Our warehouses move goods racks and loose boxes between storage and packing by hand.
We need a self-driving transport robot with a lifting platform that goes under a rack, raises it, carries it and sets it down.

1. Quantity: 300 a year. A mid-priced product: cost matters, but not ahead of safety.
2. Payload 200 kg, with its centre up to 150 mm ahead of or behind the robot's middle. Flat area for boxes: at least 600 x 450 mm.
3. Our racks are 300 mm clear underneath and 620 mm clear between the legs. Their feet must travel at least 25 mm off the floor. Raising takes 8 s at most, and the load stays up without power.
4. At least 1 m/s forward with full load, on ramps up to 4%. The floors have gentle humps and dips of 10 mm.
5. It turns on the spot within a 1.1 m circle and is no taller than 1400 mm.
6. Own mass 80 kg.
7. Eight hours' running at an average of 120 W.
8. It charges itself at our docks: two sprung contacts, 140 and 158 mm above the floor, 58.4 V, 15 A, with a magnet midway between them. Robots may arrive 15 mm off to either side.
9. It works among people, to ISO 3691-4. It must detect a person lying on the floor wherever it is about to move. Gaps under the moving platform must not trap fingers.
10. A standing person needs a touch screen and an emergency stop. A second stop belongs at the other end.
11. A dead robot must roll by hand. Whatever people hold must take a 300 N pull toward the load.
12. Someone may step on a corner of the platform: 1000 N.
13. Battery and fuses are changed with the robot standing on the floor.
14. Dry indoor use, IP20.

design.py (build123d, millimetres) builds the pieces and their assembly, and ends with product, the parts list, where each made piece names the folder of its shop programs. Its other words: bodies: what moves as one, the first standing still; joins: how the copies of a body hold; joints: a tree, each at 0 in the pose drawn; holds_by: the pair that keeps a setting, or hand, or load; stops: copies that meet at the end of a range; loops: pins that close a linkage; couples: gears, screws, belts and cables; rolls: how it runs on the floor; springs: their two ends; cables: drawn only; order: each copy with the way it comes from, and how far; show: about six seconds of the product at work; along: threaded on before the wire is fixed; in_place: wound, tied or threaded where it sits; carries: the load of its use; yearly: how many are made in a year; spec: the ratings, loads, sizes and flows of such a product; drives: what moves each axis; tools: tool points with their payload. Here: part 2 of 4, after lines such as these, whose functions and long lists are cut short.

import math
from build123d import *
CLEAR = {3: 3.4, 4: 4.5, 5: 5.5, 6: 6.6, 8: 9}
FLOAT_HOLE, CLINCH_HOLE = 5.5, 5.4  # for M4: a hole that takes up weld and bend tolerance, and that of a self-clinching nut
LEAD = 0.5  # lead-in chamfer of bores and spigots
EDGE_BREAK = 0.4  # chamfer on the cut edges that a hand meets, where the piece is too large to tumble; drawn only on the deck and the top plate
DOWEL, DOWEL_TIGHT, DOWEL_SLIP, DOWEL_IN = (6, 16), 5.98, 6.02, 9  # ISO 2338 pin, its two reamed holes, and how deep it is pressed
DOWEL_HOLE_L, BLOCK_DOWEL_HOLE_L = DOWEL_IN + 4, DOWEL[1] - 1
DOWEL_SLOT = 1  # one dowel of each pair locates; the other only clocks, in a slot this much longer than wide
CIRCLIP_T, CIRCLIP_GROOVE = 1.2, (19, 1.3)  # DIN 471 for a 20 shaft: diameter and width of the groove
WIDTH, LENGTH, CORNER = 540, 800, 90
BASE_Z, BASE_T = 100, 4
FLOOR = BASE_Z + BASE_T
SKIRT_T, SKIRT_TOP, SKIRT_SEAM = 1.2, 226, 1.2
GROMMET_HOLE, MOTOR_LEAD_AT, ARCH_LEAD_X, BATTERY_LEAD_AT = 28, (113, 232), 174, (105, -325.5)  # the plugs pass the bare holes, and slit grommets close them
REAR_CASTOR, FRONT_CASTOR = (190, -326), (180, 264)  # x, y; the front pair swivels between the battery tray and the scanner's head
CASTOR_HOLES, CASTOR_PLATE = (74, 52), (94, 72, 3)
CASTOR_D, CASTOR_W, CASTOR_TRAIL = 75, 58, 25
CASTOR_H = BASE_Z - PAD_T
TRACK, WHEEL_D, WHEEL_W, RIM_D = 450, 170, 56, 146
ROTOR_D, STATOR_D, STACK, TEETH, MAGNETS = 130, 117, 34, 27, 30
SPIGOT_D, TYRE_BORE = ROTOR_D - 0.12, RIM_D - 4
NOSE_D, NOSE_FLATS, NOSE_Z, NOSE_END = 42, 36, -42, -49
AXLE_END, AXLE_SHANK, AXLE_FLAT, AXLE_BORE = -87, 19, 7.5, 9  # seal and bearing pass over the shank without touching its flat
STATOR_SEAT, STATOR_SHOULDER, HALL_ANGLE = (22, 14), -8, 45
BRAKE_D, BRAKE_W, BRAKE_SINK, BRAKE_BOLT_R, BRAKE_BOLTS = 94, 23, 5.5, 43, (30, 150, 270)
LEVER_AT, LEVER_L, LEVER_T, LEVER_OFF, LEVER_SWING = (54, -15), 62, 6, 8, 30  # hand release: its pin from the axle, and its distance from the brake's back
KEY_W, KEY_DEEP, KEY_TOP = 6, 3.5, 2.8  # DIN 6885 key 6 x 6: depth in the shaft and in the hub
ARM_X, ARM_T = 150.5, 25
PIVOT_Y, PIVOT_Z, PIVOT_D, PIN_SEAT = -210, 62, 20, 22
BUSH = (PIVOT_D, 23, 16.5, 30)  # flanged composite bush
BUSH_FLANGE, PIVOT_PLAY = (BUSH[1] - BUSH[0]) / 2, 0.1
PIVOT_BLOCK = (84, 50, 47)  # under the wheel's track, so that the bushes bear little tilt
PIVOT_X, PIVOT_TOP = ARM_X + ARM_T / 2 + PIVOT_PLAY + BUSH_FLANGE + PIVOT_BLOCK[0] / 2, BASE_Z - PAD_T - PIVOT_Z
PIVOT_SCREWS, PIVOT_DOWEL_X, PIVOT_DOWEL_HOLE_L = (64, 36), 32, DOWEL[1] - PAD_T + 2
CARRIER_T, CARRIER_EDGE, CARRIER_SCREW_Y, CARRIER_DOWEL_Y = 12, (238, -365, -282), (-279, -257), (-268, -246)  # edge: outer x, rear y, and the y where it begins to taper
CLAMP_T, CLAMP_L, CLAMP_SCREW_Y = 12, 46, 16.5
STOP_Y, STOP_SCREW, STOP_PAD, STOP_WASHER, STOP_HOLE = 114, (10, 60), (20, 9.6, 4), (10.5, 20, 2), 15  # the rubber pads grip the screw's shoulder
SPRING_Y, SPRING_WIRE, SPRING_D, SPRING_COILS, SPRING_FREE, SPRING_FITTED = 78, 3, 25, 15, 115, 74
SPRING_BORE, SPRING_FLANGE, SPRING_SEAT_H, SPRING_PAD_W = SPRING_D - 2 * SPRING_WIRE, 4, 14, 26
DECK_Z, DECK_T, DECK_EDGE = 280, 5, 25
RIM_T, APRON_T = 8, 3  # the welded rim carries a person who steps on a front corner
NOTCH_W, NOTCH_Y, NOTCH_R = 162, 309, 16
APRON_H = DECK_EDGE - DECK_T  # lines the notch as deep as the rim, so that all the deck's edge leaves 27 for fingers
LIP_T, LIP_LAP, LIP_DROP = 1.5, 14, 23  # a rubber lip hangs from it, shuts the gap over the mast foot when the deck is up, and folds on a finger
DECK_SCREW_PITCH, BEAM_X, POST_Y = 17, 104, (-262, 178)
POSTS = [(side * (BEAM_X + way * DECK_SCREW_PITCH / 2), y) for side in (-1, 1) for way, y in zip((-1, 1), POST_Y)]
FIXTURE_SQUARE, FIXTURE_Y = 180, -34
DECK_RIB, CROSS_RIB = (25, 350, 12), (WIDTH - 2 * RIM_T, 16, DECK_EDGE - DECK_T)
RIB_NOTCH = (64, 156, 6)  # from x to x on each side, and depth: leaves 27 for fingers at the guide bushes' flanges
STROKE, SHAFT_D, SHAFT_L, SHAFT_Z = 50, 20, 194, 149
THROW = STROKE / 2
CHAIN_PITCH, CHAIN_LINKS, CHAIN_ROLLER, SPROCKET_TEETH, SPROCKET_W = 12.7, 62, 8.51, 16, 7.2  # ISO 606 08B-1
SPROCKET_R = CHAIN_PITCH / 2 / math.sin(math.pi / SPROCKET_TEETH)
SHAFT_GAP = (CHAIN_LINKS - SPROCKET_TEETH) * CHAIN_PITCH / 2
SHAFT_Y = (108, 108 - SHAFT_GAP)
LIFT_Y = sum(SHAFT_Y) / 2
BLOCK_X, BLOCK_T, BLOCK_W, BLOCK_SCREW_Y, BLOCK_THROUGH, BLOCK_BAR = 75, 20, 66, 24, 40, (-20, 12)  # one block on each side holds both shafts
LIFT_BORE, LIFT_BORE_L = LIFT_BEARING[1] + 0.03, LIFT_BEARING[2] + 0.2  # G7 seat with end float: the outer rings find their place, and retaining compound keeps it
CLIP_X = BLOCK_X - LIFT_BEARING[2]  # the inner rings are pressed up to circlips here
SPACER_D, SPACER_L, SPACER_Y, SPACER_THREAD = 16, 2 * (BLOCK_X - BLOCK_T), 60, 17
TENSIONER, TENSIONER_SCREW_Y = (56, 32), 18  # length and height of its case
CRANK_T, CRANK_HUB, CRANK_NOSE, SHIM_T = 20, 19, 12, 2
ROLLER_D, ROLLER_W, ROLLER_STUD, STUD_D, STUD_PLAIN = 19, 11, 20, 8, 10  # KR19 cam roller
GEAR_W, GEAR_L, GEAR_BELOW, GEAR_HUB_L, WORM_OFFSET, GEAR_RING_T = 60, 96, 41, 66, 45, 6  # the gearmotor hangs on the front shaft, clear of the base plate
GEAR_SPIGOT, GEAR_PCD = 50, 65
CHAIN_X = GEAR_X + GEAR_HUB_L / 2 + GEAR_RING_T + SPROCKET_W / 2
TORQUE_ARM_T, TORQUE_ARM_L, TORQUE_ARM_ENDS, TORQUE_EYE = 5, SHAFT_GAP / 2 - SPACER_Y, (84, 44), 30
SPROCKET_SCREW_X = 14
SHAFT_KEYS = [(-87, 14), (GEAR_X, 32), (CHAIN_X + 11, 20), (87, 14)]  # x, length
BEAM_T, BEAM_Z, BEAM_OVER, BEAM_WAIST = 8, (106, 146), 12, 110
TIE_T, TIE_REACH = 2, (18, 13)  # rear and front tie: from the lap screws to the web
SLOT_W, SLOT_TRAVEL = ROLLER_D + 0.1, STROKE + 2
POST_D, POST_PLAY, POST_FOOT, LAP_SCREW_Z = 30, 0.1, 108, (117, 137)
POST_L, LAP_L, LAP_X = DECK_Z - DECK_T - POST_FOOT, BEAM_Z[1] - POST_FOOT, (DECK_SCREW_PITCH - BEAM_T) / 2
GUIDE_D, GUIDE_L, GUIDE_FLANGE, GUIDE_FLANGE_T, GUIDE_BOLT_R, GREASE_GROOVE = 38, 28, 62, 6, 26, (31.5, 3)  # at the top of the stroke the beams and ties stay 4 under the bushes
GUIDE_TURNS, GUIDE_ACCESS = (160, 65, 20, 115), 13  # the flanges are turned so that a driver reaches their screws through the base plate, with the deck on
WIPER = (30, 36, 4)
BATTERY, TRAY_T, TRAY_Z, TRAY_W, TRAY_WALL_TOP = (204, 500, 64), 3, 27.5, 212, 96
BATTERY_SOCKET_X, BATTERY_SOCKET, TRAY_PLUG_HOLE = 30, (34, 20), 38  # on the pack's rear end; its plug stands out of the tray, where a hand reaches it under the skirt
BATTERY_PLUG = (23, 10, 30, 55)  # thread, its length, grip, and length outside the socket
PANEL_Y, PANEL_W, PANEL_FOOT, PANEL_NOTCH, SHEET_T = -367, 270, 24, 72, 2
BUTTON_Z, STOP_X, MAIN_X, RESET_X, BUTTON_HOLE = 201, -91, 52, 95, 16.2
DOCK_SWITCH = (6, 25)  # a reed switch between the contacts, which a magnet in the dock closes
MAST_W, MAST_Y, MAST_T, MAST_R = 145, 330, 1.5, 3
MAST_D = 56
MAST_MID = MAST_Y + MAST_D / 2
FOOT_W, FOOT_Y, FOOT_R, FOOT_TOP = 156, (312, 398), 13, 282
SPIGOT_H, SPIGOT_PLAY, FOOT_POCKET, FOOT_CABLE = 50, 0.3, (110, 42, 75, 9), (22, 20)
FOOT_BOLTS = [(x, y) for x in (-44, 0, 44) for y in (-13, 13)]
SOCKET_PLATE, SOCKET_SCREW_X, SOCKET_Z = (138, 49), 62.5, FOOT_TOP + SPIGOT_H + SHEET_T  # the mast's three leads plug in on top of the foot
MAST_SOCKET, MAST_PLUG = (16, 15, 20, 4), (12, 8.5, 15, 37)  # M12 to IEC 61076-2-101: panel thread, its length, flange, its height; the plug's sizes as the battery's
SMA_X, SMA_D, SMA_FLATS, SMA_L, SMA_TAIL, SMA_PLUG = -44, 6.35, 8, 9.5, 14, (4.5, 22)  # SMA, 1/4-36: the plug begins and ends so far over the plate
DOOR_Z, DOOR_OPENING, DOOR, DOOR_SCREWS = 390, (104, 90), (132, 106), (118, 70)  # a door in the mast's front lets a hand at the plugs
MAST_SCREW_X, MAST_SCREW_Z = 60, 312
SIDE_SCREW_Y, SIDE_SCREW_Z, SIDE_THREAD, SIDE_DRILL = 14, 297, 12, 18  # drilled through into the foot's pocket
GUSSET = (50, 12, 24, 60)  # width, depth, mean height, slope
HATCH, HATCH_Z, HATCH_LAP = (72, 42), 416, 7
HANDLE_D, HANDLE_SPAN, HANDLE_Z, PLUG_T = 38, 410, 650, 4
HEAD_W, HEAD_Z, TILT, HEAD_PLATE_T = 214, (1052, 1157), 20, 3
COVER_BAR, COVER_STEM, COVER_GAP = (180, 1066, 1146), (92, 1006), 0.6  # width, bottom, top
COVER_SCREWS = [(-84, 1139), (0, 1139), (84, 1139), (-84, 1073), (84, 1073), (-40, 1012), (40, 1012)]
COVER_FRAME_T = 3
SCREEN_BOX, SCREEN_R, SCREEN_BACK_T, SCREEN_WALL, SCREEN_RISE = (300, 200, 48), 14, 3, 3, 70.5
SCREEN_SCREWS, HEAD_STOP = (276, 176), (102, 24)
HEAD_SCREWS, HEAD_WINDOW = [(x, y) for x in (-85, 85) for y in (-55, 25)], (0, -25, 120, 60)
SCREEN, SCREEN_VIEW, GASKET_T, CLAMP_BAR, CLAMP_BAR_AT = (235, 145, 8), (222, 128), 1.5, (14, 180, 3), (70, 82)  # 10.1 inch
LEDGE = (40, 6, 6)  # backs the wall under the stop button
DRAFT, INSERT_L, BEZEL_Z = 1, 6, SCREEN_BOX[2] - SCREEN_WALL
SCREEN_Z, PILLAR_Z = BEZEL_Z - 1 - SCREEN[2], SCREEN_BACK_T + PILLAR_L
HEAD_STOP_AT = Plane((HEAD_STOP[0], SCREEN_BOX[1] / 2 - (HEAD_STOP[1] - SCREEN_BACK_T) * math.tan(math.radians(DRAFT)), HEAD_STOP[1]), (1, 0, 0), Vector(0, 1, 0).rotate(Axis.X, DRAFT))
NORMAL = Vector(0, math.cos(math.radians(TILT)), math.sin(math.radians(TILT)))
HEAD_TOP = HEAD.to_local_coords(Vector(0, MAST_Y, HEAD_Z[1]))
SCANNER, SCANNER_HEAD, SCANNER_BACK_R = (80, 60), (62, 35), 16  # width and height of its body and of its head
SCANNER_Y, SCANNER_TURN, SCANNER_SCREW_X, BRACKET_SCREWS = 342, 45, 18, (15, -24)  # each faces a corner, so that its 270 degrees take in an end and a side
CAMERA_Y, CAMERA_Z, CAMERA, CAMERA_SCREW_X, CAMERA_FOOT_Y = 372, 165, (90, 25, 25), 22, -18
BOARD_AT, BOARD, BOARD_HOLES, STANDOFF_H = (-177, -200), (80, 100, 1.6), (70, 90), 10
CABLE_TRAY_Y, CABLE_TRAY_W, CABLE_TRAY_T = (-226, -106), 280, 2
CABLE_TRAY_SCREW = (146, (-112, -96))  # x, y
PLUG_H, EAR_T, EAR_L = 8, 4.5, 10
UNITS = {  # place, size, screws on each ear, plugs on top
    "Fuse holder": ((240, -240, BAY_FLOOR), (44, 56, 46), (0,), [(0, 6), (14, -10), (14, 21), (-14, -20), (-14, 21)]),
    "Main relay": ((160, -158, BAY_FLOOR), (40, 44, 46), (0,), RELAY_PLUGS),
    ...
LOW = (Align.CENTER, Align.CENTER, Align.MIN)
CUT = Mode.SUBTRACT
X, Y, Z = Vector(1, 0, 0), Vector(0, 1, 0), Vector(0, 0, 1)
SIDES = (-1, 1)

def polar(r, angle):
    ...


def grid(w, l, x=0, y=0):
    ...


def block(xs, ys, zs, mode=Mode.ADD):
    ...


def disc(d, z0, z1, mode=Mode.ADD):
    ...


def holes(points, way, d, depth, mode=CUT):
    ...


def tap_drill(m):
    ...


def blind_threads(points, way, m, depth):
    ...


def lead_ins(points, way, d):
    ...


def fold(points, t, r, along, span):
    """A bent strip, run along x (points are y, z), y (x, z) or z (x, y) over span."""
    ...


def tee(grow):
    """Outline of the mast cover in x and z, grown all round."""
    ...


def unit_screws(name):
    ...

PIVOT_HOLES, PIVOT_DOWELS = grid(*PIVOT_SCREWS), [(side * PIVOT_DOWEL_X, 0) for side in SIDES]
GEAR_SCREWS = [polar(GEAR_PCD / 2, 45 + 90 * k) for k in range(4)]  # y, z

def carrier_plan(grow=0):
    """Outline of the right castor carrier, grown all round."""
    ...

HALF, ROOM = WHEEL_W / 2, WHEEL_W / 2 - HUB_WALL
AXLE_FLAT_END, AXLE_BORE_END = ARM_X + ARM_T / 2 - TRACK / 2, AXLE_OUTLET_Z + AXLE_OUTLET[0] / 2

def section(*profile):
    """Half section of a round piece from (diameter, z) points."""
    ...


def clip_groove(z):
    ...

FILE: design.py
def make_castor_carrier():
    """Lies on the arm's tail and takes the rear castor; it is turned over for the other side."""
    plan = carrier_plan()
    with BuildPart() as carrier:
        with BuildSketch():
            add(plan)
            with Locations(*grid(*CASTOR_HOLES, *REAR_CASTOR)):
                Circle(8 / 2, mode=CUT)
            with Locations(*[(ARM_X, y) for y in CARRIER_SCREW_Y]):
                Circle(CLEAR[8] / 2, mode=CUT)
            with Locations((ARM_X, CARRIER_DOWEL_Y[0])):
                Circle(DOWEL_SLIP / 2, mode=CUT)
            with Locations((ARM_X, CARRIER_DOWEL_Y[1])):
                SlotCenterToCenter(DOWEL_SLOT, DOWEL_SLIP, rotation=90, mode=CUT)
            with Locations(REAR_CASTOR):
                Circle(22, mode=CUT)
        extrude(amount=CARRIER_T / 2, both=True)
    return carrier.part


def make_axle_clamp():
    with BuildPart() as clamp:
        Box(ARM_T, CLAMP_L, CLAMP_T, align=LOW)
        holes([(0, end * CLAMP_SCREW_Y, 0) for end in SIDES], Z, CLEAR[6], CLAMP_T)
    return clamp.part


def make_pivot_block():
    long, wide, high = PIVOT_BLOCK
    with BuildPart() as housing:
        with BuildSketch(Plane.XY.offset(PIVOT_TOP)):
            RectangleRounded(long, wide, 3)
            with Locations(*PIVOT_HOLES):
                Circle(CLEAR[6] / 2, mode=CUT)
        extrude(amount=-high)
        holes([(-long / 2, 0, 0)], X, BUSH[1], long)
        for side in SIDES:
            lead_ins([(side * long / 2, 0, 0)], X * -side, BUSH[1])
        holes([(*PIVOT_DOWELS[0], PIVOT_TOP)], -Z, DOWEL_SLIP, PIVOT_DOWEL_HOLE_L)
        with BuildSketch(Plane.XY.offset(PIVOT_TOP)):
            with Locations(PIVOT_DOWELS[1]):
                SlotCenterToCenter(DOWEL_SLOT, DOWEL_SLIP)
        extrude(amount=-PIVOT_DOWEL_HOLE_L, mode=CUT)
    return housing.part


PIN_D, PIN_FIT, PIN_HEAD = PIVOT_D - 0.03, PIN_SEAT + 0.05, (28, 3)
PIN_CLIP_Z = ARM_T + 2 * (PIVOT_PLAY + BUSH_FLANGE) + PIVOT_BLOCK[0] + SHIM_T  # from the head
PIN_PROFILE = [(PIN_D - 2, PIN_CLIP_Z + 5), (PIN_D, PIN_CLIP_Z + 4), (PIN_D, ARM_T - LEAD), (PIN_FIT - 1, ARM_T - LEAD), (PIN_FIT, ARM_T - 2), (PIN_FIT, 0), (PIN_HEAD[0], 0), (PIN_HEAD[0], -PIN_HEAD[1])]


def make_pivot_pin():
    with BuildPart() as pin:
        revolve(section((0, PIN_PROFILE[0][1]), *PIN_PROFILE, (0, PIN_PROFILE[-1][1])))
        revolve(clip_groove(PIN_CLIP_Z), mode=CUT)
    return pin.part


def make_ring(bore, outside, thick):
    with BuildPart() as ring:
        disc(outside, 0, thick)
        disc(bore, 0, thick, CUT)
    return ring.part


def make_stop_pad():
    return make_ring(STOP_PAD[1], STOP_PAD[0], STOP_PAD[2])


def make_wheel_spring():
    return make_ring(SPRING_BORE, SPRING_D, SPRING_FITTED)


SPRING_SPIGOT = SPRING_BORE - 0.6
SPRING_SEAT_PROFILE = [(SPRING_SPIGOT - 2, SPRING_SEAT_H), (SPRING_SPIGOT, SPRING_SEAT_H - 2), (SPRING_SPIGOT, SPRING_FLANGE), (SPRING_D, SPRING_FLANGE)]


def make_spring_seat():
    """Its spigot has a lead-in, and holds the end coil of the spring."""
    with BuildPart() as seat:
        revolve(section((CLEAR[6], SPRING_SEAT_H), *SPRING_SEAT_PROFILE, (SPRING_D, 0), (CLEAR[6], 0)))
    return seat.part


# Lift


def make_lift_shaft():
    with BuildPart() as shaft:
        holes([(-SHAFT_L / 2, 0, 0)], X, SHAFT_D, SHAFT_L, Mode.ADD)
        chamfer(shaft.edges().filter_by(GeomType.CIRCLE), 1)
        with BuildSketch(Plane.XY.offset(SHAFT_D / 2 - KEY_DEEP)):
            for x, long in SHAFT_KEYS:
                with Locations((x, 0)):
                    SlotOverall(long, KEY_W)
        extrude(amount=KEY_W, mode=CUT)
        for side in SIDES:
            revolve(clip_groove(CLIP_X - CIRCLIP_GROOVE[1]).rotate(Axis.Y, side * 90), Axis.X, mode=CUT)
    return shaft.part


BLOCK_SEATS = [(end * SHAFT_GAP / 2, 0) for end in SIDES]


def make_bearing_block():
    foot = FLOOR - SHAFT_Z
    with BuildPart() as housing:
        with BuildSketch() as side_view:
            with Locations(*BLOCK_SEATS):
                Circle(BLOCK_W / 2)
                Rectangle(BLOCK_W, -foot, align=(Align.CENTER, Align.MAX))
            with Locations((0, sum(BLOCK_BAR) / 2)):
                Rectangle(SHAFT_GAP, BLOCK_BAR[1] - BLOCK_BAR[0])
            fillet([v for v in side_view.vertices() if any(abs(v.Y - y) < 0.01 for y in BLOCK_BAR)], 10)
            with Locations(*BLOCK_SEATS):
                Circle(BLOCK_THROUGH / 2, mode=CUT)
            for y, m in ((SPACER_Y, 8), (TENSIONER_SCREW_Y, 6)):
                with GridLocations(2 * y, 0, 2, 1):
                    Circle(CLEAR[m] / 2, mode=CUT)
        extrude(amount=-BLOCK_T)
        holes([(x, y, 0) for x, y in BLOCK_SEATS], -Z, LIFT_BORE, LIFT_BORE_L)
        lead_ins([(x, y, 0) for x, y in BLOCK_SEATS], -Z, LIFT_BORE)
        blind_threads([(x + side * BLOCK_SCREW_Y, foot, -BLOCK_T / 2) for x, _ in BLOCK_SEATS for side in SIDES], Y, 6, 14)
        holes([(x, foot, -BLOCK_T / 2) for x, _ in BLOCK_SEATS], Y, DOWEL_TIGHT, BLOCK_DOWEL_HOLE_L)
    return housing.part


def make_lift_spacer():
    """Two of these tie the bearing blocks into a rigid frame; the front one also anchors the torque arm."""
    with BuildPart() as spacer:
        disc(SPACER_D, 0, SPACER_L)
        chamfer(spacer.edges().filter_by(GeomType.CIRCLE), LEAD)
        blind_threads([(0, 0, 0)], Z, 8, SPACER_THREAD)
        blind_threads([(0, 0, SPACER_L)], -Z, 8, SPACER_THREAD)
    return spacer.part


def make_torque_arm():
    big, small = (d / 2 for d in TORQUE_ARM_ENDS)
    slope = 90 + math.degrees(math.asin((big - small) / TORQUE_ARM_L))
    hub, eye = polar(big, slope), polar(small, slope)
    with BuildPart() as arm:
        with BuildSketch():
            Circle(big)
            Polygon(hub, (eye[0] - TORQUE_ARM_L, eye[1]), (eye[0] - TORQUE_ARM_L, -eye[1]), (hub[0], -hub[1]), align=None)
            with Locations((-TORQUE_ARM_L, 0)):
                Circle(small)
                Circle(TORQUE_EYE / 2, mode=CUT)
            Circle(GEAR_SPIGOT / 2 + 0.15, mode=CUT)
            with Locations(*GEAR_SCREWS):
                Circle(CLEAR[6] / 2, mode=CUT)
        extrude(amount=TORQUE_ARM_T)
    return arm.part


def lift_tie(x, y):
    """Goes under the lap screws of both beams, and keeps them on their rollers until the deck is on. x: middle of its tabs; y: of its web."""
    tip = -math.copysign(BEAM_OVER, y)
    with BuildPart() as tie:
        fold([(-x, tip), (-x, y), (x, y), (x, tip)], TIE_T, TIE_T, Z, (POST_FOOT, BEAM_Z[1]))
        holes([(-WIDTH / 2, 0, z) for z in LAP_SCREW_Z], X, CLEAR[6], WIDTH)
    return tie.part


def make_rear_tie():
    return lift_tie(BEAM_X + (BEAM_T + TIE_T) / 2, -TIE_REACH[0])


def make_front_tie():
    return lift_tie(BEAM_X - (BEAM_T + TIE_T) / 2, TIE_REACH[1])


def make_crank_cam():
    slope = math.degrees(math.asin((CRANK_HUB - CRANK_NOSE) / THROW))
    hub, nose = polar(CRANK_HUB, -slope), polar(CRANK_NOSE, -slope)
    with BuildPart() as crank:
        with BuildSketch():
            Circle(CRANK_HUB)
            with Locations((0, -THROW)):
                Circle(CRANK_NOSE)
            Polygon((-hub[0], hub[1]), (-nose[0], nose[1] - THROW), (nose[0], nose[1] - THROW), hub, align=None)
        extrude(amount=CRANK_T)
        disc(SHAFT_D, 0, CRANK_T, CUT)
        lead_ins([(0, 0, 0)], Z, SHAFT_D)
        block((-KEY_W / 2, KEY_W / 2), (0, SHAFT_D / 2 + KEY_TOP), (0, CRANK_T), CUT)
        holes([(0, -THROW, 0)], Z, STUD_D, CRANK_T)
        holes([(0, 0, CRANK_T / 2)], Y, 5, CRANK_HUB)
    return crank.part


def make_lift_beam():
    (low, high), roller = BEAM_Z, SHAFT_Z - THROW
    with BuildPart() as beam:
        with BuildSketch():
            with Locations((sum(POST_Y) / 2, (low + high) / 2)):
                RectangleRounded(POST_Y[1] - POST_Y[0] + 2 * BEAM_OVER, high - low, 3)
            with Locations((LIFT_Y, BEAM_WAIST)):  # the lower limit switch sees this edge
                RectangleRounded(SHAFT_GAP - 80, 20, 4, align=(Align.CENTER, Align.MAX), mode=CUT)
            with Locations((LIFT_Y - 15, (BEAM_WAIST + high) / 2)):
                with GridLocations(56, 0, 3, 1):
                    SlotOverall(46, 18, mode=CUT)
            with Locations(*[(y, roller) for y in SHAFT_Y]):
                SlotCenterToCenter(SLOT_TRAVEL, SLOT_W, mode=CUT)
            with Locations(*[(y, z) for y in POST_Y for z in LAP_SCREW_Z]):
                Circle(CLEAR[6] / 2, mode=CUT)
        extrude(amount=BEAM_T)
    return beam.part


def make_lift_post():
    with BuildPart() as post:
        disc(POST_D - POST_PLAY, 0, POST_L)
        chamfer(post.edges().filter_by(GeomType.CIRCLE), 1)
        block((LAP_X, POST_D), (-POST_D, POST_D), (0, LAP_L), CUT)
        holes([(LAP_X, 0, z - POST_FOOT) for z in LAP_SCREW_Z], -X, 6, POST_D)
        blind_threads([(side * DECK_SCREW_PITCH / 2, 0, POST_L) for side in SIDES], -Z, 5, 13)
    return post.part


GUIDE_OUTSIDE = [(GUIDE_D - 2, -GUIDE_L), (GUIDE_D, 1 - GUIDE_L), (GUIDE_D, 0), (GUIDE_FLANGE, 0)]
GUIDE_BORE = [(WIPER[1] + 2 * LEAD, GUIDE_FLANGE_T), (WIPER[1], GUIDE_FLANGE_T - LEAD), (WIPER[1], GUIDE_FLANGE_T - WIPER[2]), (POST_D, GUIDE_FLANGE_T - WIPER[2]), (POST_D, 1 - GUIDE_L), (POST_D + 2, -GUIDE_L)]


def make_guide_bush():
    with BuildPart() as bush:
        revolve(section(*GUIDE_OUTSIDE, (GUIDE_FLANGE, GUIDE_FLANGE_T), *GUIDE_BORE))
        disc(GREASE_GROOVE[0], -GUIDE_L / 2, GREASE_GROOVE[1] - GUIDE_L / 2, CUT)
        holes([(side * GUIDE_BOLT_R, 0, 0) for side in SIDES], Z, 5, GUIDE_FLANGE_T)
    return bush.part


# Deck

DECK_SCREWS = [(x + side * DECK_SCREW_PITCH / 2, y) for x, y in POSTS for side in SIDES]
DECK_SINK = 11.2  # head of ISO 10642 M5


def make_deck_plate():
    with BuildPart() as deck:
        with BuildSketch():
            RectangleRounded(WIDTH, LENGTH, CORNER)
            with Locations((0, NOTCH_Y)):
                RectangleRounded(NOTCH_W, LENGTH, NOTCH_R, align=(Align.CENTER, Align.MIN), mode=CUT)
            with Locations(*grid(FIXTURE_SQUARE, FIXTURE_SQUARE, y=FIXTURE_Y)):
                Circle(CLEAR[6] / 2, mode=CUT)
        extrude(amount=-DECK_T)
        chamfer(deck.faces().sort_by(Axis.Z)[-1].edges(), EDGE_BREAK)
        with Locations(*DECK_SCREWS):
            CounterSinkHole(CLEAR[5] / 2, DECK_SINK / 2, DECK_T, 90)
    return deck.part


def make_deck_rim():
    x, y = (WIDTH - RIM_T) / 2, (LENGTH - RIM_T) / 2
    with BuildPart() as rim:
        fold([(NOTCH_W / 2, y), (x, y), (x, -y), (-x, -y), (-x, y), (-NOTCH_W / 2, y)], RIM_T, CORNER - RIM_T, Z, (DECK_T - DECK_EDGE, 0))
    return rim.part


def make_deck_apron():
    x, y = (NOTCH_W + APRON_T) / 2, NOTCH_Y - APRON_T / 2
    with BuildPart() as apron:
        fold([(x, LENGTH / 2 - RIM_T), (x, y), (-x, y), (-x, LENGTH / 2 - RIM_T)], APRON_T, NOTCH_R, Z, (-APRON_H, 0))
    return apron.part


def make_apron_lip():
    x, y = NOTCH_W / 2 + APRON_T + LIP_T / 2, NOTCH_Y - APRON_T - LIP_T / 2
    with BuildPart() as lip:
        fold([(x, LENGTH / 2 - RIM_T - 1), (x, y), (-x, y), (-x, LENGTH / 2 - RIM_T - 1)], LIP_T, NOTCH_R + APRON_T, Z, (-LIP_DROP, LIP_LAP))
    return lip.part


def make_deck_rib():
    with BuildPart() as rib:
        Box(*DECK_RIB, align=LOW)
        holes([(0, end * FIXTURE_SQUARE / 2, 0) for end in SIDES], Z, 6, DECK_RIB[2])  # M6 fixture holes
    return rib.part


def make_cross_rib():
    near, far, deep = RIB_NOTCH
    with BuildPart() as rib:
        Box(*CROSS_RIB, align=LOW)
        with BuildSketch(Plane.XZ):
            with GridLocations(near + far, 0, 2, 1):
                RectangleRounded(far - near, 2 * deep, 3)
        extrude(amount=CROSS_RIB[1], both=True, mode=CUT)
    return rib.part


# Mast. Its sheets have y = 0 at the back face and z = 0 at the floor.

FOOT_H = FOOT_TOP - SKIRT_TOP
SPIGOT = (MAST_W - 2 * (MAST_T + SPIGOT_PLAY), MAST_D - 2 * (MAST_T + SPIGOT_PLAY), MAST_R + 1)
NECK_Z, NECK_X = HEAD_Z[0] - MAST_T, MAST_W / 2 - MAST_R - 2 * MAST_T


def make_mast_foot():
    with BuildPart() as foot:
        with BuildSketch():
            with Locations((0, sum(FOOT_Y) / 2 - MAST_MID)):
                RectangleRounded(FOOT_W, FOOT_Y[1] - FOOT_Y[0], FOOT_R)
        extrude(amount=FOOT_H)
        with BuildSketch(Plane.XY.offset(FOOT_H)):
            RectangleRounded(*SPIGOT)
        extrude(amount=SPIGOT_H)
        chamfer(foot.edges().group_by(Axis.Z)[-1], 1)
        with BuildSketch(Plane.XY.offset(FOOT_H + SPIGOT_H)):
            RectangleRounded(*FOOT_POCKET[:2], FOOT_POCKET[3])
        extrude(amount=-FOOT_POCKET[2], mode=CUT)
        holes([(x, y, 0) for x, y in FOOT_BOLTS], Z, CLEAR[8], FOOT_H)
        holes([(side * FOOT_CABLE[0], 0, 0) for side in SIDES], Z, FOOT_CABLE[1], FOOT_H)
        for end in SIDES:
            blind_threads([(side * MAST_SCREW_X, end * SPIGOT[1] / 2, MAST_SCREW_Z - SKIRT_TOP) for side in SIDES], Y * -end, 5, 13)
            for d, depth in ((5, SIDE_THREAD), (tap_drill(5), SIDE_DRILL)):
                holes([(end * SPIGOT[0] / 2, side * SIDE_SCREW_Y, SIDE_SCREW_Z - SKIRT_TOP) for side in SIDES], X * -end, d, depth)
        blind_threads([(side * SOCKET_SCREW_X, 0, FOOT_H + SPIGOT_H) for side in SIDES], -Z, 4, 8)
    return foot.part


def make_socket_plate():
    with BuildPart() as plate:
        with BuildSketch():
            RectangleRounded(*SOCKET_PLATE, 4)
            for x, d in ((FOOT_CABLE[0], MAST_SOCKET[0] + 0.2), (SOCKET_SCREW_X, CLEAR[4])):
                with GridLocations(2 * x, 0, 2, 1):
                    Circle(d / 2, mode=CUT)
            with Locations((SMA_X, 0)):
                Circle(CLEAR[6] / 2, mode=CUT)
        extrude(amount=SHEET_T)
    return plate.part

def mast_channel(face):
    x, web = (MAST_W - MAST_T) / 2, face + (MAST_T if face == 0 else -MAST_T) / 2
    fold([(-x, MAST_D / 2), (-x, web), (x, web), (x, MAST_D / 2)], MAST_T, MAST_R, Z, (FOOT_TOP, NECK_Z))
    holes([(-MAST_W, MAST_D / 2, HANDLE_Z)], X, HANDLE_D + 0.3, 2 * MAST_W)
    holes([(side * MAST_SCREW_X, 0, MAST_SCREW_Z) for side in SIDES], Y, CLEAR[5], MAST_D)
    holes([(-MAST_W, MAST_D / 2 + side * SIDE_SCREW_Y, SIDE_SCREW_Z) for side in SIDES], X, CLEAR[5], 2 * MAST_W)


def make_mast_back():
    mid, x = MAST_T / 2, (HEAD_W - MAST_T) / 2
    web_x, web_top = HEAD_W / 2 - MAST_R - MAST_T - 0.5, HEAD_Z[1] - MAST_R - 1
    corner = Vector(0, mid, HEAD_Z[1] - mid * math.tan(math.radians(45 - TILT / 2)))
    tip = corner + NORMAL * MAST_D
    with BuildPart() as back:
        mast_channel(0)
        block((-NECK_X, NECK_X), (0, MAST_T), (NECK_Z, HEAD_Z[0]))
        fold([(-x, MAST_D + 1), (-x, mid), (x, mid), (x, MAST_D + 1)], MAST_T, MAST_R, Z, (HEAD_Z[0], web_top))
        fold([(mid, web_top), (corner.Y, corner.Z), (tip.Y, tip.Z)], MAST_T, MAST_R, X, (-web_x, web_x))
        for side in SIDES:  # the cheeks rise to meet the sloping roof
            with BuildSketch(Plane.YZ.offset(side * x)):
                Polygon((MAST_R + 2, web_top), (MAST_D, web_top), (MAST_D, HEAD_Z[1] + MAST_D * math.tan(math.radians(TILT))), (MAST_R + 2, HEAD_Z[1] + (MAST_R + 2) * math.tan(math.radians(TILT))), align=None)
            extrude(amount=mid, both=True)
        split(bisect_by=Plane((0, MAST_D, HEAD_Z[0]), z_dir=NORMAL), keep=Keep.BOTTOM)
        extrude(tee(COVER_GAP), MAST_T, dir=Y, mode=CUT)
        with BuildSketch(Plane.XZ):
            with Locations((0, HATCH_Z)):
                RectangleRounded(*HATCH, 2)
        extrude(amount=-MAST_T, mode=CUT)
    return back.part


def make_mast_front():
    with BuildPart() as front:
        mast_channel(MAST_D)
        with BuildSketch(Plane.XZ):
            with Locations((0, DOOR_Z)):
                RectangleRounded(*DOOR_OPENING, 10)
                with GridLocations(*DOOR_SCREWS, 2, 2):
                    Circle(CLINCH_HOLE / 2)
        extrude(amount=-MAST_D, mode=CUT)
    return front.part


def make_mast_door():
    with BuildPart() as door:
        with BuildSketch():
            RectangleRounded(*DOOR, 8)
            with GridLocations(*DOOR_SCREWS, 2, 2):
                Circle(CLEAR[4] / 2, mode=CUT)
        extrude(amount=MAST_T)
    return door.part


def make_head_floor():
    with BuildPart() as floor:
        with BuildSketch() as plan:
            Rectangle(HEAD_W, MAST_D, align=(Align.CENTER, Align.MIN))
            fillet(plan.vertices().group_by(Axis.Y)[0], MAST_R + MAST_T)
            RectangleRounded(2 * NECK_X + 0.4, 2 * (MAST_D - 6), 4, mode=CUT)
        extrude(amount=MAST_T)
    return floor.part


def head_window():
    with BuildSketch() as window:
        with Locations(HEAD_WINDOW[:2]):
            RectangleRounded(*HEAD_WINDOW[2:], 10)
    return window.sketch


def make_head_plate():
    with BuildPart() as plate:
        block((-HEAD_W / 2, HEAD_W / 2), (-SCREEN_RISE - 3, HEAD_TOP.Y), (-HEAD_PLATE_T, 0))
        extrude(head_window(), -HEAD_PLATE_T, mode=CUT)
        holes([(x, y, 0) for x, y in HEAD_SCREWS], -Z, CLINCH_HOLE, HEAD_PLATE_T)
    return plate.part


def make_cover_frame():
    with BuildPart() as frame:
        extrude(tee(6), COVER_FRAME_T, dir=Y)
        extrude(tee(-13), COVER_FRAME_T, dir=Y, mode=CUT)
        holes([(x, 0, z) for x, z in COVER_SCREWS], Y, 3, COVER_FRAME_T)
    return frame.part


def make_mast_cover():
    with BuildPart() as cover:
        extrude(tee(0), MAST_T, dir=Y)
        holes([(x, 0, z) for x, z in COVER_SCREWS], Y, CLEAR[3], MAST_T)
    return cover.part


def make_mast_gusset():
    wide, deep, high, slope = GUSSET
    with BuildPart() as gusset:
        Box(wide, deep, 2 * high, align=LOW)
        split(bisect_by=Plane.XY.offset(high).rotated((slope, 0, 0)), keep=Keep.BOTTOM)
    return gusset.part


def make_hatch():
    with BuildPart() as hatch:
        with BuildSketch():
            RectangleRounded(HATCH[0] + 2 * HATCH_LAP, HATCH[1] + 2 * HATCH_LAP, 5)
        extrude(amount=SHEET_T)
    return hatch.part


HANDLE_L = HANDLE_SPAN - 2 * PLUG_T


def make_handle():
    with BuildPart() as tube:
        disc(HANDLE_D, 0, HANDLE_L)
        disc(HANDLE_D - 2 * MAST_T, 0, HANDLE_L, CUT)
        holes([(HANDLE_D, 0, HANDLE_L / 2 + side * FOOT_CABLE[0]) for side in SIDES], -X, FOOT_CABLE[1], 2 * HANDLE_D)  # ways for the plugs, inside the mast
    return tube.part


# Screen housing: z runs from its back to the glass, y up its slope


def make_screen_back():
    with BuildPart() as back:
        with BuildSketch():
            RectangleRounded(*SCREEN_BOX[:2], SCREEN_R)
            with GridLocations(*SCREEN_SCREWS, 2, 2):
                Circle(CLEAR[4] / 2, mode=CUT)
            with Locations(*HEAD_SCREWS):
                Circle(FLOAT_HOLE / 2, mode=CUT)
        extrude(amount=SCREEN_BACK_T)
        extrude(head_window(), SCREEN_BACK_T, mode=CUT)
    return back.part


def make_screen_ledge():
    with BuildPart() as ledge:
        Box(*LEDGE, align=LOW)
    return ledge.part


def make_screen_moulding():
    wide, high, deep = SCREEN_BOX
    bosses = [(x, y, z) for points, z in ((grid(*SCREEN_SCREWS), PILLAR_Z), (grid(2 * CLAMP_BAR_AT[0], 2 * CLAMP_BAR_AT[1]), SCREEN_Z)) for x, y in points]
    rim = Plane.XY.offset(SCREEN_BACK_T)
    with BuildPart() as shell:
        with BuildSketch(rim):
            RectangleRounded(wide, high, SCREEN_R)
        extrude(amount=deep - SCREEN_BACK_T, taper=DRAFT)
        fillet(shell.edges().group_by(Axis.Z)[-1], 2)
        with BuildSketch(rim):
            RectangleRounded(wide - 2 * SCREEN_WALL, high - 2 * SCREEN_WALL, SCREEN_R - SCREEN_WALL)
        extrude(amount=BEZEL_Z - SCREEN_BACK_T, taper=DRAFT, mode=CUT)
        for x, y, z in bosses:
            with Locations((x, y, z)):
                Cone(4.3, 4.5, BEZEL_Z - z, align=LOW)
            holes([(x, y, z)], Z, 5, BEZEL_Z - z)  # for an M4 heat-set insert
        with BuildSketch(Plane.XY.offset(BEZEL_Z)):  # rib that locates the screen
            RectangleRounded(SCREEN[0] + 4.8, SCREEN[1] + 4.8, 2.8)
            RectangleRounded(SCREEN[0] + 1.6, SCREEN[1] + 1.6, 1.2, mode=CUT)
        extrude(amount=-3)
        fillet(shell.edges().filter_by_position(Axis.Z, BEZEL_Z - 0.1, BEZEL_Z + 0.1), 0.75)
        with BuildSketch(Plane.XY.offset(BEZEL_Z)):
            RectangleRounded(*SCREEN_VIEW, 3)
        extrude(amount=SCREEN_WALL, taper=-DRAFT, mode=CUT)
    return shell.part


def make_screen_shell():
    with BuildPart() as shell:
        add(make_screen_moulding())
        holes([HEAD_STOP_AT.origin + HEAD_STOP_AT.z_dir], -HEAD_STOP_AT.z_dir, BUTTON_HOLE + 0.3, SCREEN_WALL + 2)
    return shell.part


def make_screen_gasket():
    with BuildPart() as gasket:
        with BuildSketch():
            RectangleRounded(*SCREEN[:2], 2)
            RectangleRounded(SCREEN_VIEW[0] + 2, SCREEN_VIEW[1] + 2, 3, mode=CUT)
        extrude(amount=GASKET_T)
    return gasket.part


def make_screen_clamp():
    with BuildPart() as clamp:
        with BuildSketch():
            RectangleRounded(*CLAMP_BAR[:2], 3)
            with GridLocations(0, 2 * CLAMP_BAR_AT[1], 1, 2):
                Circle(CLEAR[4] / 2, mode=CUT)
        extrude(amount=CLAMP_BAR[2])
    return clamp.part


def make_cable_tray():
    """Keeps the cables that cross the lift off the chain and the cams; its ears are screwed to the spines."""
    (rear, front), (x, ys) = CABLE_TRAY_Y, CABLE_TRAY_SCREW
    with BuildPart() as tray:
        with BuildSketch():
            with Locations((0, (rear + front) / 2)):
                RectangleRounded(CABLE_TRAY_W, front - rear, 8)
            with Locations(*[(side * (x - 8), sum(ys) / 2 - 2) for side in SIDES]):
                RectangleRounded(32, 36, 6)
            with Locations(*[(side * x, y) for side in SIDES for y in ys]):
                Circle(FLOAT_HOLE / 2, mode=CUT)
            with Locations(UNITS["Inertial sensor"][0][:2]):
                Circle(14, mode=CUT)
            with Locations((0, rear + 44)):  # for cable ties
                with GridLocations(76, 18, 4, 5):
                    Circle(2.5, mode=CUT)
        extrude(amount=CABLE_TRAY_T)
    return tray.part


def make_control_board():
    with BuildPart() as board:
        with BuildSketch():
            Rectangle(*BOARD[:2])
            with GridLocations(*BOARD_HOLES, 2, 2):
                Circle(1.6, mode=CUT)
        extrude(amount=BOARD[2])
    return board.part


# Bought parts

CAP_HEADS = {3: (5.5, 2.5), 4: (7, 3), 5: (8.5, 4), 6: (10, 5), 8: (13, 6)}  # ISO 4762: head, key
BUTTON_HEADS = {3: (5.7, 2), 4: (7.6, 2.5), 5: (9.5, 3), 6: (10.5, 4), 8: (14, 5)}  # ISO 7380
FLANGE_HEADS = {5: 11.8, 6: 13.6}  # ISO 7380-2


def hexagon(flats, z0, z1, mode=Mode.ADD):
    extrude(Face(Wire.make_polygon([(*polar(flats / math.sqrt(3), 60 * k), z0) for k in range(6)])), z1 - z0, dir=Z, mode=mode)


def make_cap_screw(m, long):
    head, key = CAP_HEADS[m]
    with BuildPart() as screw:
        revolve(section((0, -long), (0.8 * m, -long), (m, 0.1 * m - long), (m, 0), (head, 0), (head, 0.9 * m), (head - 0.2 * m, m), (0, m)))
        hexagon(key, 0.45 * m, m, CUT)
    return screw.part


def make_button_screw(m, long):
    head, key = BUTTON_HEADS[m]
    with BuildPart() as screw:
        revolve(section((0, -long), (0.8 * m, -long), (m, 0.1 * m - long), (m, 0), (head, 0), (head, 0.08 * m), (0.9 * head, 0.22 * m), (1.25 * key, 0.55 * m), (0, 0.55 * m)))
        hexagon(key, 0.2 * m, m, CUT)
    return screw.part


def make_flange_screw(m, long):
    head, key = BUTTON_HEADS[m]
    flange = FLANGE_HEADS[m]
    with BuildPart() as screw:
        revolve(section((0, -long), (0.8 * m, -long), (m, 0.1 * m - long), (m, 0), (flange, 0), (flange, 0.2 * m), (0.9 * head, 0.22 * m), (1.25 * key, 0.55 * m), (0, 0.55 * m)))
        hexagon(key, 0.2 * m, m, CUT)
    return screw.part


def make_dowel():
    d, long = DOWEL
    with BuildPart() as pin:
        disc(d, 0, long)
        chamfer(pin.edges().filter_by(GeomType.CIRCLE), 0.6)
    return pin.part


def make_deck_screw():
    with BuildPart() as screw:
        revolve(section((0, -16), (4, -16), (5, -15.5), (5, (5 - DECK_SINK) / 2), (DECK_SINK, 0), (0, 0)))
        hexagon(3, -2.2, 0, CUT)
    return screw.part


def make_set_screw(m, long):
    with BuildPart() as screw:
        revolve(section((0, -long), (0.8 * m, -long), (m, 0.1 * m - long), (m, 0), (0, 0)))
        hexagon(m / 2, -0.4 * long, 0, CUT)
    return screw.part


def make_stop_screw():
    d, long = STOP_SCREW
    with BuildPart() as screw:
        revolve(section((0, -long - 13), (7, -long - 13), (8, -long - 12.5), (8, -long), (d, -long), (d, 0), (16, 0), (16, 6.5), (15, 7), (0, 7)))
        hexagon(5, 3.5, 7, CUT)
    return screw.part


def make_nut(m, flats, thick):
    with BuildPart() as nut:
        hexagon(flats, 0, thick)
        disc(m, 0, thick, CUT)
    return nut.part


def make_lock_nut():
    with BuildPart() as nut:
        hexagon(13, 0, 6.8)
        revolve(section((8, 6.8), (12.2, 6.8), (10.4, 9.2), (8, 9.2)))  # nylon insert
        disc(8, 0, 6.8, CUT)
    return nut.part


def make_standoff(m, flats, long):
    with BuildPart() as standoff:
        hexagon(flats, 0, long)
        disc(m, -6, 0)
        disc(m, long - 2 * m, long, CUT)
    return standoff.part


def make_insert():
    with BuildPart() as insert:
        disc(5, -INSERT_L, 0)
        disc(4, -INSERT_L, 0, CUT)
    return insert.part


def make_clinch_nut():
    with BuildPart() as nut:
        revolve(section((4, -0.9), (CLINCH_HOLE, -0.9), (CLINCH_HOLE, 0), (7.9, 0), (7.9, 2), (4, 2)))
    return nut.part


def make_key(long):
    with BuildPart() as key:
        with BuildSketch():
            SlotOverall(long, KEY_W)
        extrude(amount=KEY_W)
    return key.part


def make_circlip():
    inner, lug = CIRCLIP_GROOVE[0] / 2, 4
    with BuildPart() as clip:
        with BuildSketch():
            with Locations((0, 0.5)):
                Circle(inner + 2.1)
            with Locations((0, -inner / 2)):
                Rectangle(11.6, inner + lug, align=(Align.CENTER, Align.MAX))
            Circle(inner + lug, mode=Mode.INTERSECT)
            Circle(inner, mode=CUT)
            Rectangle(3.6, 2 * inner, align=(Align.CENTER, Align.MAX), mode=CUT)
            with Locations(*[(side * 3.8, -10.9) for side in SIDES]):  # for the pliers
                Circle(1, mode=CUT)
        extrude(amount=CIRCLIP_T)
    return clip.part


def make_inner_ring(size):
    bore, _, wide, land = size
    with BuildPart() as ring:
        add(make_ring(bore, land, wide))
        revolve(Plane.XZ * Pos(land / 2 + wide / 8, wide / 2) * Face(Wire.make_circle(wide / 4 + 0.05)), mode=CUT)  # raceway
    return ring.part


def make_outer_ring(size):
    _, outside, wide, land = size
    with BuildPart() as ring:
        add(make_ring(land + 0.6, outside, wide))
        revolve(Plane.XZ * Pos(land / 2 + wide / 8, wide / 2) * Face(Wire.make_circle(wide / 4)))  # the balls, as one row
    return ring.part


def make_lip_seal(bore, seat, thick):
    outside = seat + 0.4
    with BuildPart() as seal:
        revolve(section((outside, 0), (outside, thick), (outside - 2, thick), (outside - 2, 1), (bore + 2.4, 1), (bore + 2, thick - 0.5), (bore, thick - 1.5), (bore + 1, 0)))
    return seal.part


def make_pivot_bush():
    bore, outside, long, flange = BUSH
    with BuildPart() as bush:
        revolve(section((bore, BUSH_FLANGE), (flange, BUSH_FLANGE), (flange, 0), (outside, 0), (outside, BUSH_FLANGE - long), (bore, BUSH_FLANGE - long)))
    return bush.part


def make_grommet(panel, hole=GROMMET_HOLE, bore=12):
    with BuildPart() as grommet:
        revolve(section((bore, -2), (hole, -2), (hole + 1.4, 0), (hole, 0), (hole, panel), (hole + 4, panel), (hole + 4, panel + 2), (bore, panel + 2)))
    return grommet.part


def make_access_plug():
    hole = GUIDE_ACCESS
    with BuildPart() as plug:
        revolve(section((0, -2), (hole + 4, -2), (hole + 4, 0), (hole, 0), (hole, BASE_T), (hole + 1.4, BASE_T), (hole, BASE_T + 2), (0, BASE_T + 2)))
    return plug.part


def make_axle_grommet():
    with BuildPart() as grommet:
        revolve(section((8.5, -2), (13, -2), (13, 0), (AXLE_BORE + 0.3, 0), (AXLE_BORE + 0.3, 9), (AXLE_BORE - 0.6, 10), (7, 10), (7, 0)))
    return grommet.part


def make_tyre():
    with BuildPart() as tyre:
        disc(WHEEL_D, -HALF, HALF)
        fillet(tyre.edges().filter_by(GeomType.CIRCLE), 7)
        for z in (-10, 8):  # tread grooves
            revolve(section((WHEEL_D - 4, z), (WHEEL_D, z), (WHEEL_D, z + 2), (WHEEL_D - 4, z + 2)), mode=CUT)
        disc(TYRE_BORE, -HALF, HALF, CUT)
    return tyre.part


def make_stator():
    with BuildPart() as stator:
        with BuildSketch():  # laminations
            Circle(STATOR_D / 2)
            Circle(55, mode=CUT)
            with PolarLocations(STATOR_D / 2, TEETH, 180 / TEETH):
                Rectangle(10, 2.2, mode=CUT)
            with PolarLocations(46.5, TEETH):
                Rectangle(19, 5)
            Circle(38)
            Circle(33, mode=CUT)
        extrude(amount=STACK / 2, both=True)
        disc(67, -2, 2)  # carrier
        disc(34, STATOR_SHOULDER, STATOR_SEAT[1])
        holes([(*polar(25, 30 + 60 * k), -2) for k in range(6)], Z, 12, 4)
        disc(STATOR_SEAT[0], -HALF, HALF, CUT)
        block((-KEY_W / 2, KEY_W / 2), (0, STATOR_SEAT[0] / 2 + KEY_TOP), (-HALF, HALF), CUT)
    return stator.part


def make_winding():
    with BuildPart() as winding:
        with BuildSketch(Plane.YZ.offset(39), mode=Mode.PRIVATE) as coil:
            Rectangle(8.6, STACK + 8)
            Rectangle(5, STACK, mode=CUT)
        for k in range(TEETH):
            extrude(coil.sketch.rotate(Axis.Z, 360 * k / TEETH), 15)
        revolve(section((80, -STACK / 2 - 1), (86, -STACK / 2 - 1), (86, -STACK / 2 - 3), (80, -STACK / 2 - 3)))  # phase links
    return winding.part


def make_hall_board():
    face = -STACK / 2 - 4
    with BuildPart() as board:
        with BuildSketch(Plane.XY.offset(face)):
            SlotArc(CenterArc((0, 0), 49, 40, 100), 14)
            with Locations((0, 34)):
                Rectangle(14, 24)
        extrude(amount=-1.6)
        block((-3, 3), (23, 29), (face - 3.6, face - 1.6))  # encoder head
    return board.part


def make_magnet_ring():
    with BuildPart() as rotor:
        with BuildSketch():
            Circle(ROTOR_D / 2 - 0.02)
            Circle(ROTOR_D / 2 - 3, mode=CUT)
            with PolarLocations(STATOR_D / 2 + 2.5, MAGNETS):
                Rectangle(4, 11.4)
        extrude(amount=STACK / 2, both=True)
    return rotor.part


BRAKE_DISC = (62, NOSE_END + 2, NOSE_Z - 1)


def make_brake():
    face = AXLE_FLAT_END + BRAKE_W
    with BuildPart() as brake:
        disc(BRAKE_D, AXLE_FLAT_END, face)
        disc(24, AXLE_FLAT_END, face, CUT)
        disc(54, NOSE_END - 1, face, CUT)
        disc(BRAKE_DISC[0] + 1, BRAKE_DISC[1] - 0.2, BRAKE_DISC[2] + 0.2, CUT)
        bolts = [(*polar(BRAKE_BOLT_R, a), face) for a in BRAKE_BOLTS]
        holes(bolts, -Z, CLEAR[4], BRAKE_W)
        holes(bolts, -Z, 9.5, BRAKE_SINK)
        for side in SIDES:  # the release lever goes on the pin that is in front
            pin = Vector(side * LEVER_AT[0], LEVER_AT[1], AXLE_FLAT_END + LEVER_OFF)
            holes([pin - X * side * 3], -Z, 20, LEVER_T, Mode.ADD)
            holes([pin], Z, 6, LEVER_T + 0.2, Mode.ADD)
            holes([pin + Z * (LEVER_T + 0.2)], Z, 10, 1.5, Mode.ADD)
    return brake.part


def make_brake_lever():
    """Pushed down, its cam draws the armature back and rests past centre; the cam is left out."""
    with BuildPart() as lever:
        with BuildSketch(Plane.YZ):
            SlotCenterPoint((LEVER_L / 2, 0), (0, 0), 10)
            Circle(7)
            Circle(3.05, mode=CUT)
        extrude(amount=LEVER_T / 2, both=True)
    return lever.part


def make_brake_disc():
    with BuildPart() as lining:
        with BuildSketch(Plane.XY.offset(BRAKE_DISC[1])):
            Circle(BRAKE_DISC[0] / 2)
            with BuildSketch(mode=CUT):
                Circle(NOSE_D / 2 + 0.1)
                Rectangle(2 * NOSE_D, NOSE_FLATS + 0.1, mode=Mode.INTERSECT)
        extrude(amount=BRAKE_DISC[2] - BRAKE_DISC[1])
    return lining.part


CASTOR_AXLE = (0, CASTOR_TRAIL, CASTOR_D / 2 - CASTOR_H)


def make_castor_plate():
    with BuildPart() as plate:
        with BuildSketch():
            RectangleRounded(*CASTOR_PLATE[:2], 8)
            with GridLocations(*CASTOR_HOLES, 2, 2):
                Circle(CLEAR[8] / 2, mode=CUT)
        extrude(amount=-CASTOR_PLATE[2])
        revolve(section((0, -3), (50, -3), (56, -7), (12, -7), (12, -12), (18, -12), (18, -14), (0, -14)))  # upper race and king pin
    return plate.part


def make_castor_fork():
    with BuildPart() as fork:
        with BuildSketch(Plane.YZ):
            Polygon((26, -14), (-26, -14), (CASTOR_TRAIL - 10, CASTOR_AXLE[2] - 6), (CASTOR_TRAIL + 12, CASTOR_AXLE[2]), align=None)
            with Locations(CASTOR_AXLE[1:]):
                Circle(13)
                Circle(6.1, mode=CUT)
        extrude(amount=7, both=True)
        revolve(section((12.2, -7.05), (58, -7.05), (58, -15.5), (0, -15.5), (0, -14.2), (18.4, -14.2), (18.4, -11.95), (12.2, -11.95)))  # lower race
    return fork.part


def make_castor_wheels():
    with BuildPart() as wheels:
        for side in SIDES:
            holes([Vector(CASTOR_AXLE) + X * side * 8], X * side, CASTOR_D, CASTOR_W / 2 - 8, Mode.ADD)
        fillet(wheels.edges().filter_by(GeomType.CIRCLE), 3)
        for side in SIDES:
            holes([Vector(CASTOR_AXLE) + X * side * CASTOR_W / 2], X * -side, 52, 3)
        holes([Vector(CASTOR_AXLE) - X * (CASTOR_W / 2 - 1)], X, 12, CASTOR_W - 2, Mode.ADD)
    return wheels.part


MOTOR_END, MOTOR_PLUG = -GEAR_L / 2 - 160, Vector(32, -138, WORM_OFFSET + 19)


def make_lift_gearmotor():
    half = GEAR_W / 2
    with BuildPart() as case:
        block((-half, half), (-GEAR_L / 2, GEAR_L / 2), (-GEAR_BELOW, WORM_OFFSET + 28))
        fillet(case.edges().filter_by(Axis.X).group_by(Axis.Z)[-1], 10)
        for side in SIDES:
            holes([(side * half, 0, 0)], X * side, GEAR_SPIGOT, 2.5, Mode.ADD)
        for d, y0, y1 in ((52, -GEAR_L / 2, -GEAR_L / 2 - 45), (57, -GEAR_L / 2 - 45, MOTOR_END + 30), (50, MOTOR_END + 30, MOTOR_END)):  # planetary stage, motor, brake
            holes([(0, y0, WORM_OFFSET)], -Y, d, y0 - y1, Mode.ADD)
        with Locations(MOTOR_PLUG - X * 8):
            Box(16, 22, 14)
        holes([(-GEAR_W, 0, 0)], X, 30.2, 2 * GEAR_W)
        holes([(-10.1, 0, 0)], X, 74.4, 20.2)
        holes([(-half, y, z) for y, z in GEAR_SCREWS], X, 6, 13)
    return case.part


def make_lift_output():
    with BuildPart() as output:
        holes([(-GEAR_HUB_L / 2, 0, 0)], X, 30, GEAR_HUB_L, Mode.ADD)
        holes([(-10, 0, 0)], X, 74, 20, Mode.ADD)  # worm wheel
        holes([(-GEAR_W, 0, 0)], X, SHAFT_D, 2 * GEAR_W)
        block((-GEAR_W, GEAR_W), (-KEY_W / 2, KEY_W / 2), (0, SHAFT_D / 2 + KEY_TOP), CUT)
    return output.part


def make_sprocket():
    seat = CHAIN_ROLLER / 2 + 0.06
    with BuildPart() as sprocket:
        with BuildSketch(Plane.XY.offset(-SPROCKET_W / 2)):
            Circle(SPROCKET_R + 2.5)
            with PolarLocations(SPROCKET_R, SPROCKET_TEETH, 90):
                Circle(seat, mode=CUT)
                Polygon((-1, -seat + 0.15), (5, -seat - 2), (5, seat + 2), (-1, seat - 0.15), align=None, mode=CUT)
        extrude(amount=SPROCKET_W)
        disc(50, SPROCKET_W / 2, 24.4)
        disc(SHAFT_D, -4, 25, CUT)
        block((-KEY_W / 2, KEY_W / 2), (0, SHAFT_D / 2 + KEY_TOP), (-4, 25), CUT)
        holes([(0, 0, SPROCKET_SCREW_X)], Y, 6, 25)
    return sprocket.part


def chain_pins():
    """Pins of the closed chain, from the top of the front sprocket round its front, back underneath and forward on top."""
    wrap, step, pins = SPROCKET_TEETH / 2, 360 / SPROCKET_TEETH, []
    for s in range(CHAIN_LINKS // 2):
        pins.append(Vector(polar(SPROCKET_R, 90 - s * step)) if s <= wrap else Vector((wrap - s) * CHAIN_PITCH, -SPROCKET_R))
    return pins + [-p - X * SHAFT_GAP for p in pins]


def make_chain():
    pins = chain_pins()
    with BuildPart() as chain:
        for z in (-7, 4):  # link plates, joined into one band on each side
            with BuildSketch(Plane.XY.offset(z)):
                with Locations((-SHAFT_GAP / 2, 0)):
                    SlotCenterToCenter(SHAFT_GAP, 2 * SPROCKET_R + 11)
                    SlotCenterToCenter(SHAFT_GAP, 2 * SPROCKET_R - 11, mode=CUT)
            extrude(amount=3)
        holes([p - Z * 4 for p in pins], Z, CHAIN_ROLLER, 8, Mode.ADD)
    return chain.part


def make_chain_tensioner():
    """A spring in its case lifts the shoe against the slack upper strand; the shoe is drawn as part of the case."""
    (long, high), chain = TENSIONER, CHAIN_X - SPACER_L / 2
    with BuildPart() as tensioner:
        block((-long / 2, long / 2), (-high / 2, high / 2), (chain - 7, 0))
        fillet(tensioner.edges().filter_by(Axis.Z), 3)
        with BuildSketch(Plane.XY.offset(chain)):
            with Locations((0, SPROCKET_R - CHAIN_ROLLER / 2)):
                RectangleRounded(long - 8, high, 8, align=(Align.CENTER, Align.MAX))
        extrude(amount=SPROCKET_W / 2, both=True)
        holes([(side * TENSIONER_SCREW_Y, 0, 0) for side in SIDES], -Z, 6, 12)
    return tensioner.part


def make_roller_stud():
    with BuildPart() as stud:
        revolve(section((0, -ROLLER_STUD), (STUD_D - 1, -ROLLER_STUD), (STUD_D, 0.5 - ROLLER_STUD), (STUD_D, 0), (13, 0), (13, 0.5), (STUD_D, 0.5), (STUD_D, ROLLER_W + 0.7), (13, ROLLER_W + 0.7), (13, ROLLER_W + 1.2), (0, ROLLER_W + 1.2)))
        hexagon(4, ROLLER_W - 3, ROLLER_W + 2, CUT)
    return stud.part


def make_roller():
    with BuildPart() as roller:
        disc(ROLLER_D, 0.6, ROLLER_W + 0.6)
        chamfer(roller.edges().filter_by(GeomType.CIRCLE), LEAD)
        disc(STUD_D + 0.06, 0, ROLLER_W + 1, CUT)
    return roller.part


LIMIT_L = 42


def make_limit_switch():
    with BuildPart() as switch:
        disc(8, 0, LIMIT_L)
    return switch.part


BATTERY_MOUTH = Vector(BATTERY_SOCKET_X, -BATTERY[1] / 2 - BATTERY_SOCKET[1], BATTERY[2] / 2)


def make_battery():
    with BuildPart() as battery:
        Box(*BATTERY, align=LOW)
        fillet(battery.edges(), 4)
        holes([BATTERY_MOUTH], Y, *BATTERY_SOCKET, Mode.ADD)
        holes([BATTERY_MOUTH], Y, BATTERY_PLUG[0], BATTERY_PLUG[1] + 2)
    return battery.part


def make_round_plug(thread_d, thread_l, grip, long):
    """A keyed plug with a screw ring; z = 0 is the socket's face. Pins, key and ring are drawn as one with the body."""
    with BuildPart() as plug:
        revolve(section((0, -thread_l), (thread_d - 2 * LEAD, -thread_l), (thread_d, LEAD - thread_l), (thread_d, 0), (grip, 0), (grip, 0.5 * long), (0.85 * grip, 0.5 * long), (0.85 * grip, 0.75 * long), (0.55 * grip, long), (0, long)))
    return plug.part


def make_mast_socket():
    thread_d, tail, flange, high = MAST_SOCKET
    with BuildPart() as socket:
        disc(thread_d, -tail, 0)
        disc(flange, 0, high)
        disc(MAST_PLUG[0], high - MAST_PLUG[1] - 2, high, CUT)
    return socket.part


def make_antenna_socket():
    with BuildPart() as socket:
        disc(SMA_D, -SHEET_T, SMA_L)
        hexagon(SMA_FLATS, -2 * SHEET_T, -SHEET_T)
        disc(4, -SMA_TAIL, -SHEET_T)
    return socket.part


def make_antenna_plug():
    with BuildPart() as plug:
        hexagon(SMA_FLATS, SMA_PLUG[0], SMA_L + 3)
        disc(4, SMA_L, SMA_PLUG[1])
        disc(SMA_D, SMA_PLUG[0], SMA_L, CUT)
    return plug.part


def make_dock_switch():
    with BuildPart() as switch:
        disc(DOCK_SWITCH[0], -DOCK_SWITCH[1], 0)
    return switch.part


def make_unit(name, fins=False, lid=False):
    """A boxed electrical unit with an ear at each end and its keyed plugs on top."""
    (x0, y0, _), (w, l, h), _, plugs = UNITS[name]
    with BuildPart() as unit:
        Box(w, l, h, align=LOW)
        fillet(unit.edges().filter_by(Axis.Z), 3)
        if fins:
            with Locations((0, 0, h - 5)):
                with GridLocations(7, 0, int(w / 7) - 1, 1):
                    Box(3.5, l - 8, 5, align=LOW, mode=CUT)
        if lid:  # over the fuses, toward the hatch
            block((w / 2, w / 2 + 2), (5 - l / 2, l / 2 - 5), (h - 26, h - 3))
        block((3 - w / 2, w / 2 - 3), (-l / 2 - EAR_L, l / 2 + EAR_L), (0, EAR_T))
        block((-w, w), (-l / 2, l / 2), (0, 2), CUT)  # it stands on its ears
        with Locations(*[(x, y, h - 5) for x, y in plugs]):
            Box(11, 11, PLUG_H + 5, align=LOW)
        holes([(x - x0, y - y0, 0) for x, y in unit_screws(name)], Z, CLEAR[3], EAR_T)
    return unit.part


def make_scanner():
    (wide, low), (d, high) = SCANNER, SCANNER_HEAD
    with BuildPart() as scanner:
        with BuildSketch() as plan:  # it looks along y
            Rectangle(wide, wide / 2, align=(Align.CENTER, Align.MAX))
            fillet(plan.vertices().group_by(Axis.Y)[0], SCANNER_BACK_R)
            Circle(wide / 2)
        extrude(amount=low)
        revolve(section((0, low), (d, low), (d, low + 14), (d - 4, low + high - 5), (d - 4, low + high), (0, low + high)))  # the cone is its window
        holes([(side * SCANNER_SCREW_X, 0, 0) for side in SIDES], Z, 3, 6)
    return scanner.part


def make_camera():
    with BuildPart() as camera:
        with BuildSketch():
            SlotOverall(CAMERA[0], CAMERA[2])
        extrude(amount=CAMERA[1])
        holes([(x, 0, CAMERA[1]) for x in (-28, -8, 10, 28)], -Z, 9, 1)
        holes([(side * CAMERA_SCREW_X, 0, 0) for side in SIDES], Z, 3, 6)
    return camera.part


def make_screen():
    with BuildPart() as screen:
        Box(*SCREEN, align=LOW)
        block((-45, 45), (-10, 50), (-10, 0))  # video and touch controller
    return screen.part


def make_antenna():
    with BuildPart() as antenna:
        Box(50, 20, 2, align=LOW)
    return antenna.part


# The 16 mm series of panel buttons: the stop, the main switch and the reset button share body, nut and contact blocks
BUTTON_D, BUTTON_COLLAR, BUTTON_HEAD_Z, BUTTON_THREAD_L, BUTTON_BACK, BUTTON_NUT_H = 16, (20, 5), (13, 27), 9.5, 28, 4
BUTTON_STEM_D, STOP_HEAD_D = 0.82 * BUTTON_D, 30


def make_button_body():
    with BuildPart() as body:
        disc(BUTTON_COLLAR[0], 0, BUTTON_COLLAR[1])
        fillet(body.edges().group_by(Axis.Z)[-1], 1.2)
        disc(BUTTON_D, -BUTTON_THREAD_L, 0)
        disc(BUTTON_STEM_D + 0.3, 0, BUTTON_COLLAR[1], CUT)  # the head's stem slides here
    return body.part


def make_button_nut():
    with BuildPart() as nut:
        with BuildSketch(Plane.XY.offset(-SHEET_T)):
            Circle(BUTTON_COLLAR[0] / 2)
            with PolarLocations(BUTTON_COLLAR[0] / 2, 12):
                Circle(1, mode=CUT)
            Circle(BUTTON_D / 2, mode=CUT)
        extrude(amount=-BUTTON_NUT_H)
    return nut.part


def make_button_contacts():
    with BuildPart() as contacts:
        block((-10, 10), (-10, 10), (-BUTTON_THREAD_L - 6, -BUTTON_THREAD_L))  # coupling on the body's end
        fillet(contacts.edges().filter_by(Axis.Z), 2)
        with Locations((0, 0, -BUTTON_BACK)):
            with GridLocations(8.8, 0, 2, 1):
                Box(8.5, 17.8, BUTTON_BACK - BUTTON_THREAD_L - 6, align=LOW)
        with Locations((0, 0, -BUTTON_BACK - 6)):  # solder tabs
            with GridLocations(8.8, 13.32, 2, 2):
                Box(2.8, 0.5, 6, align=LOW)
    return contacts.part
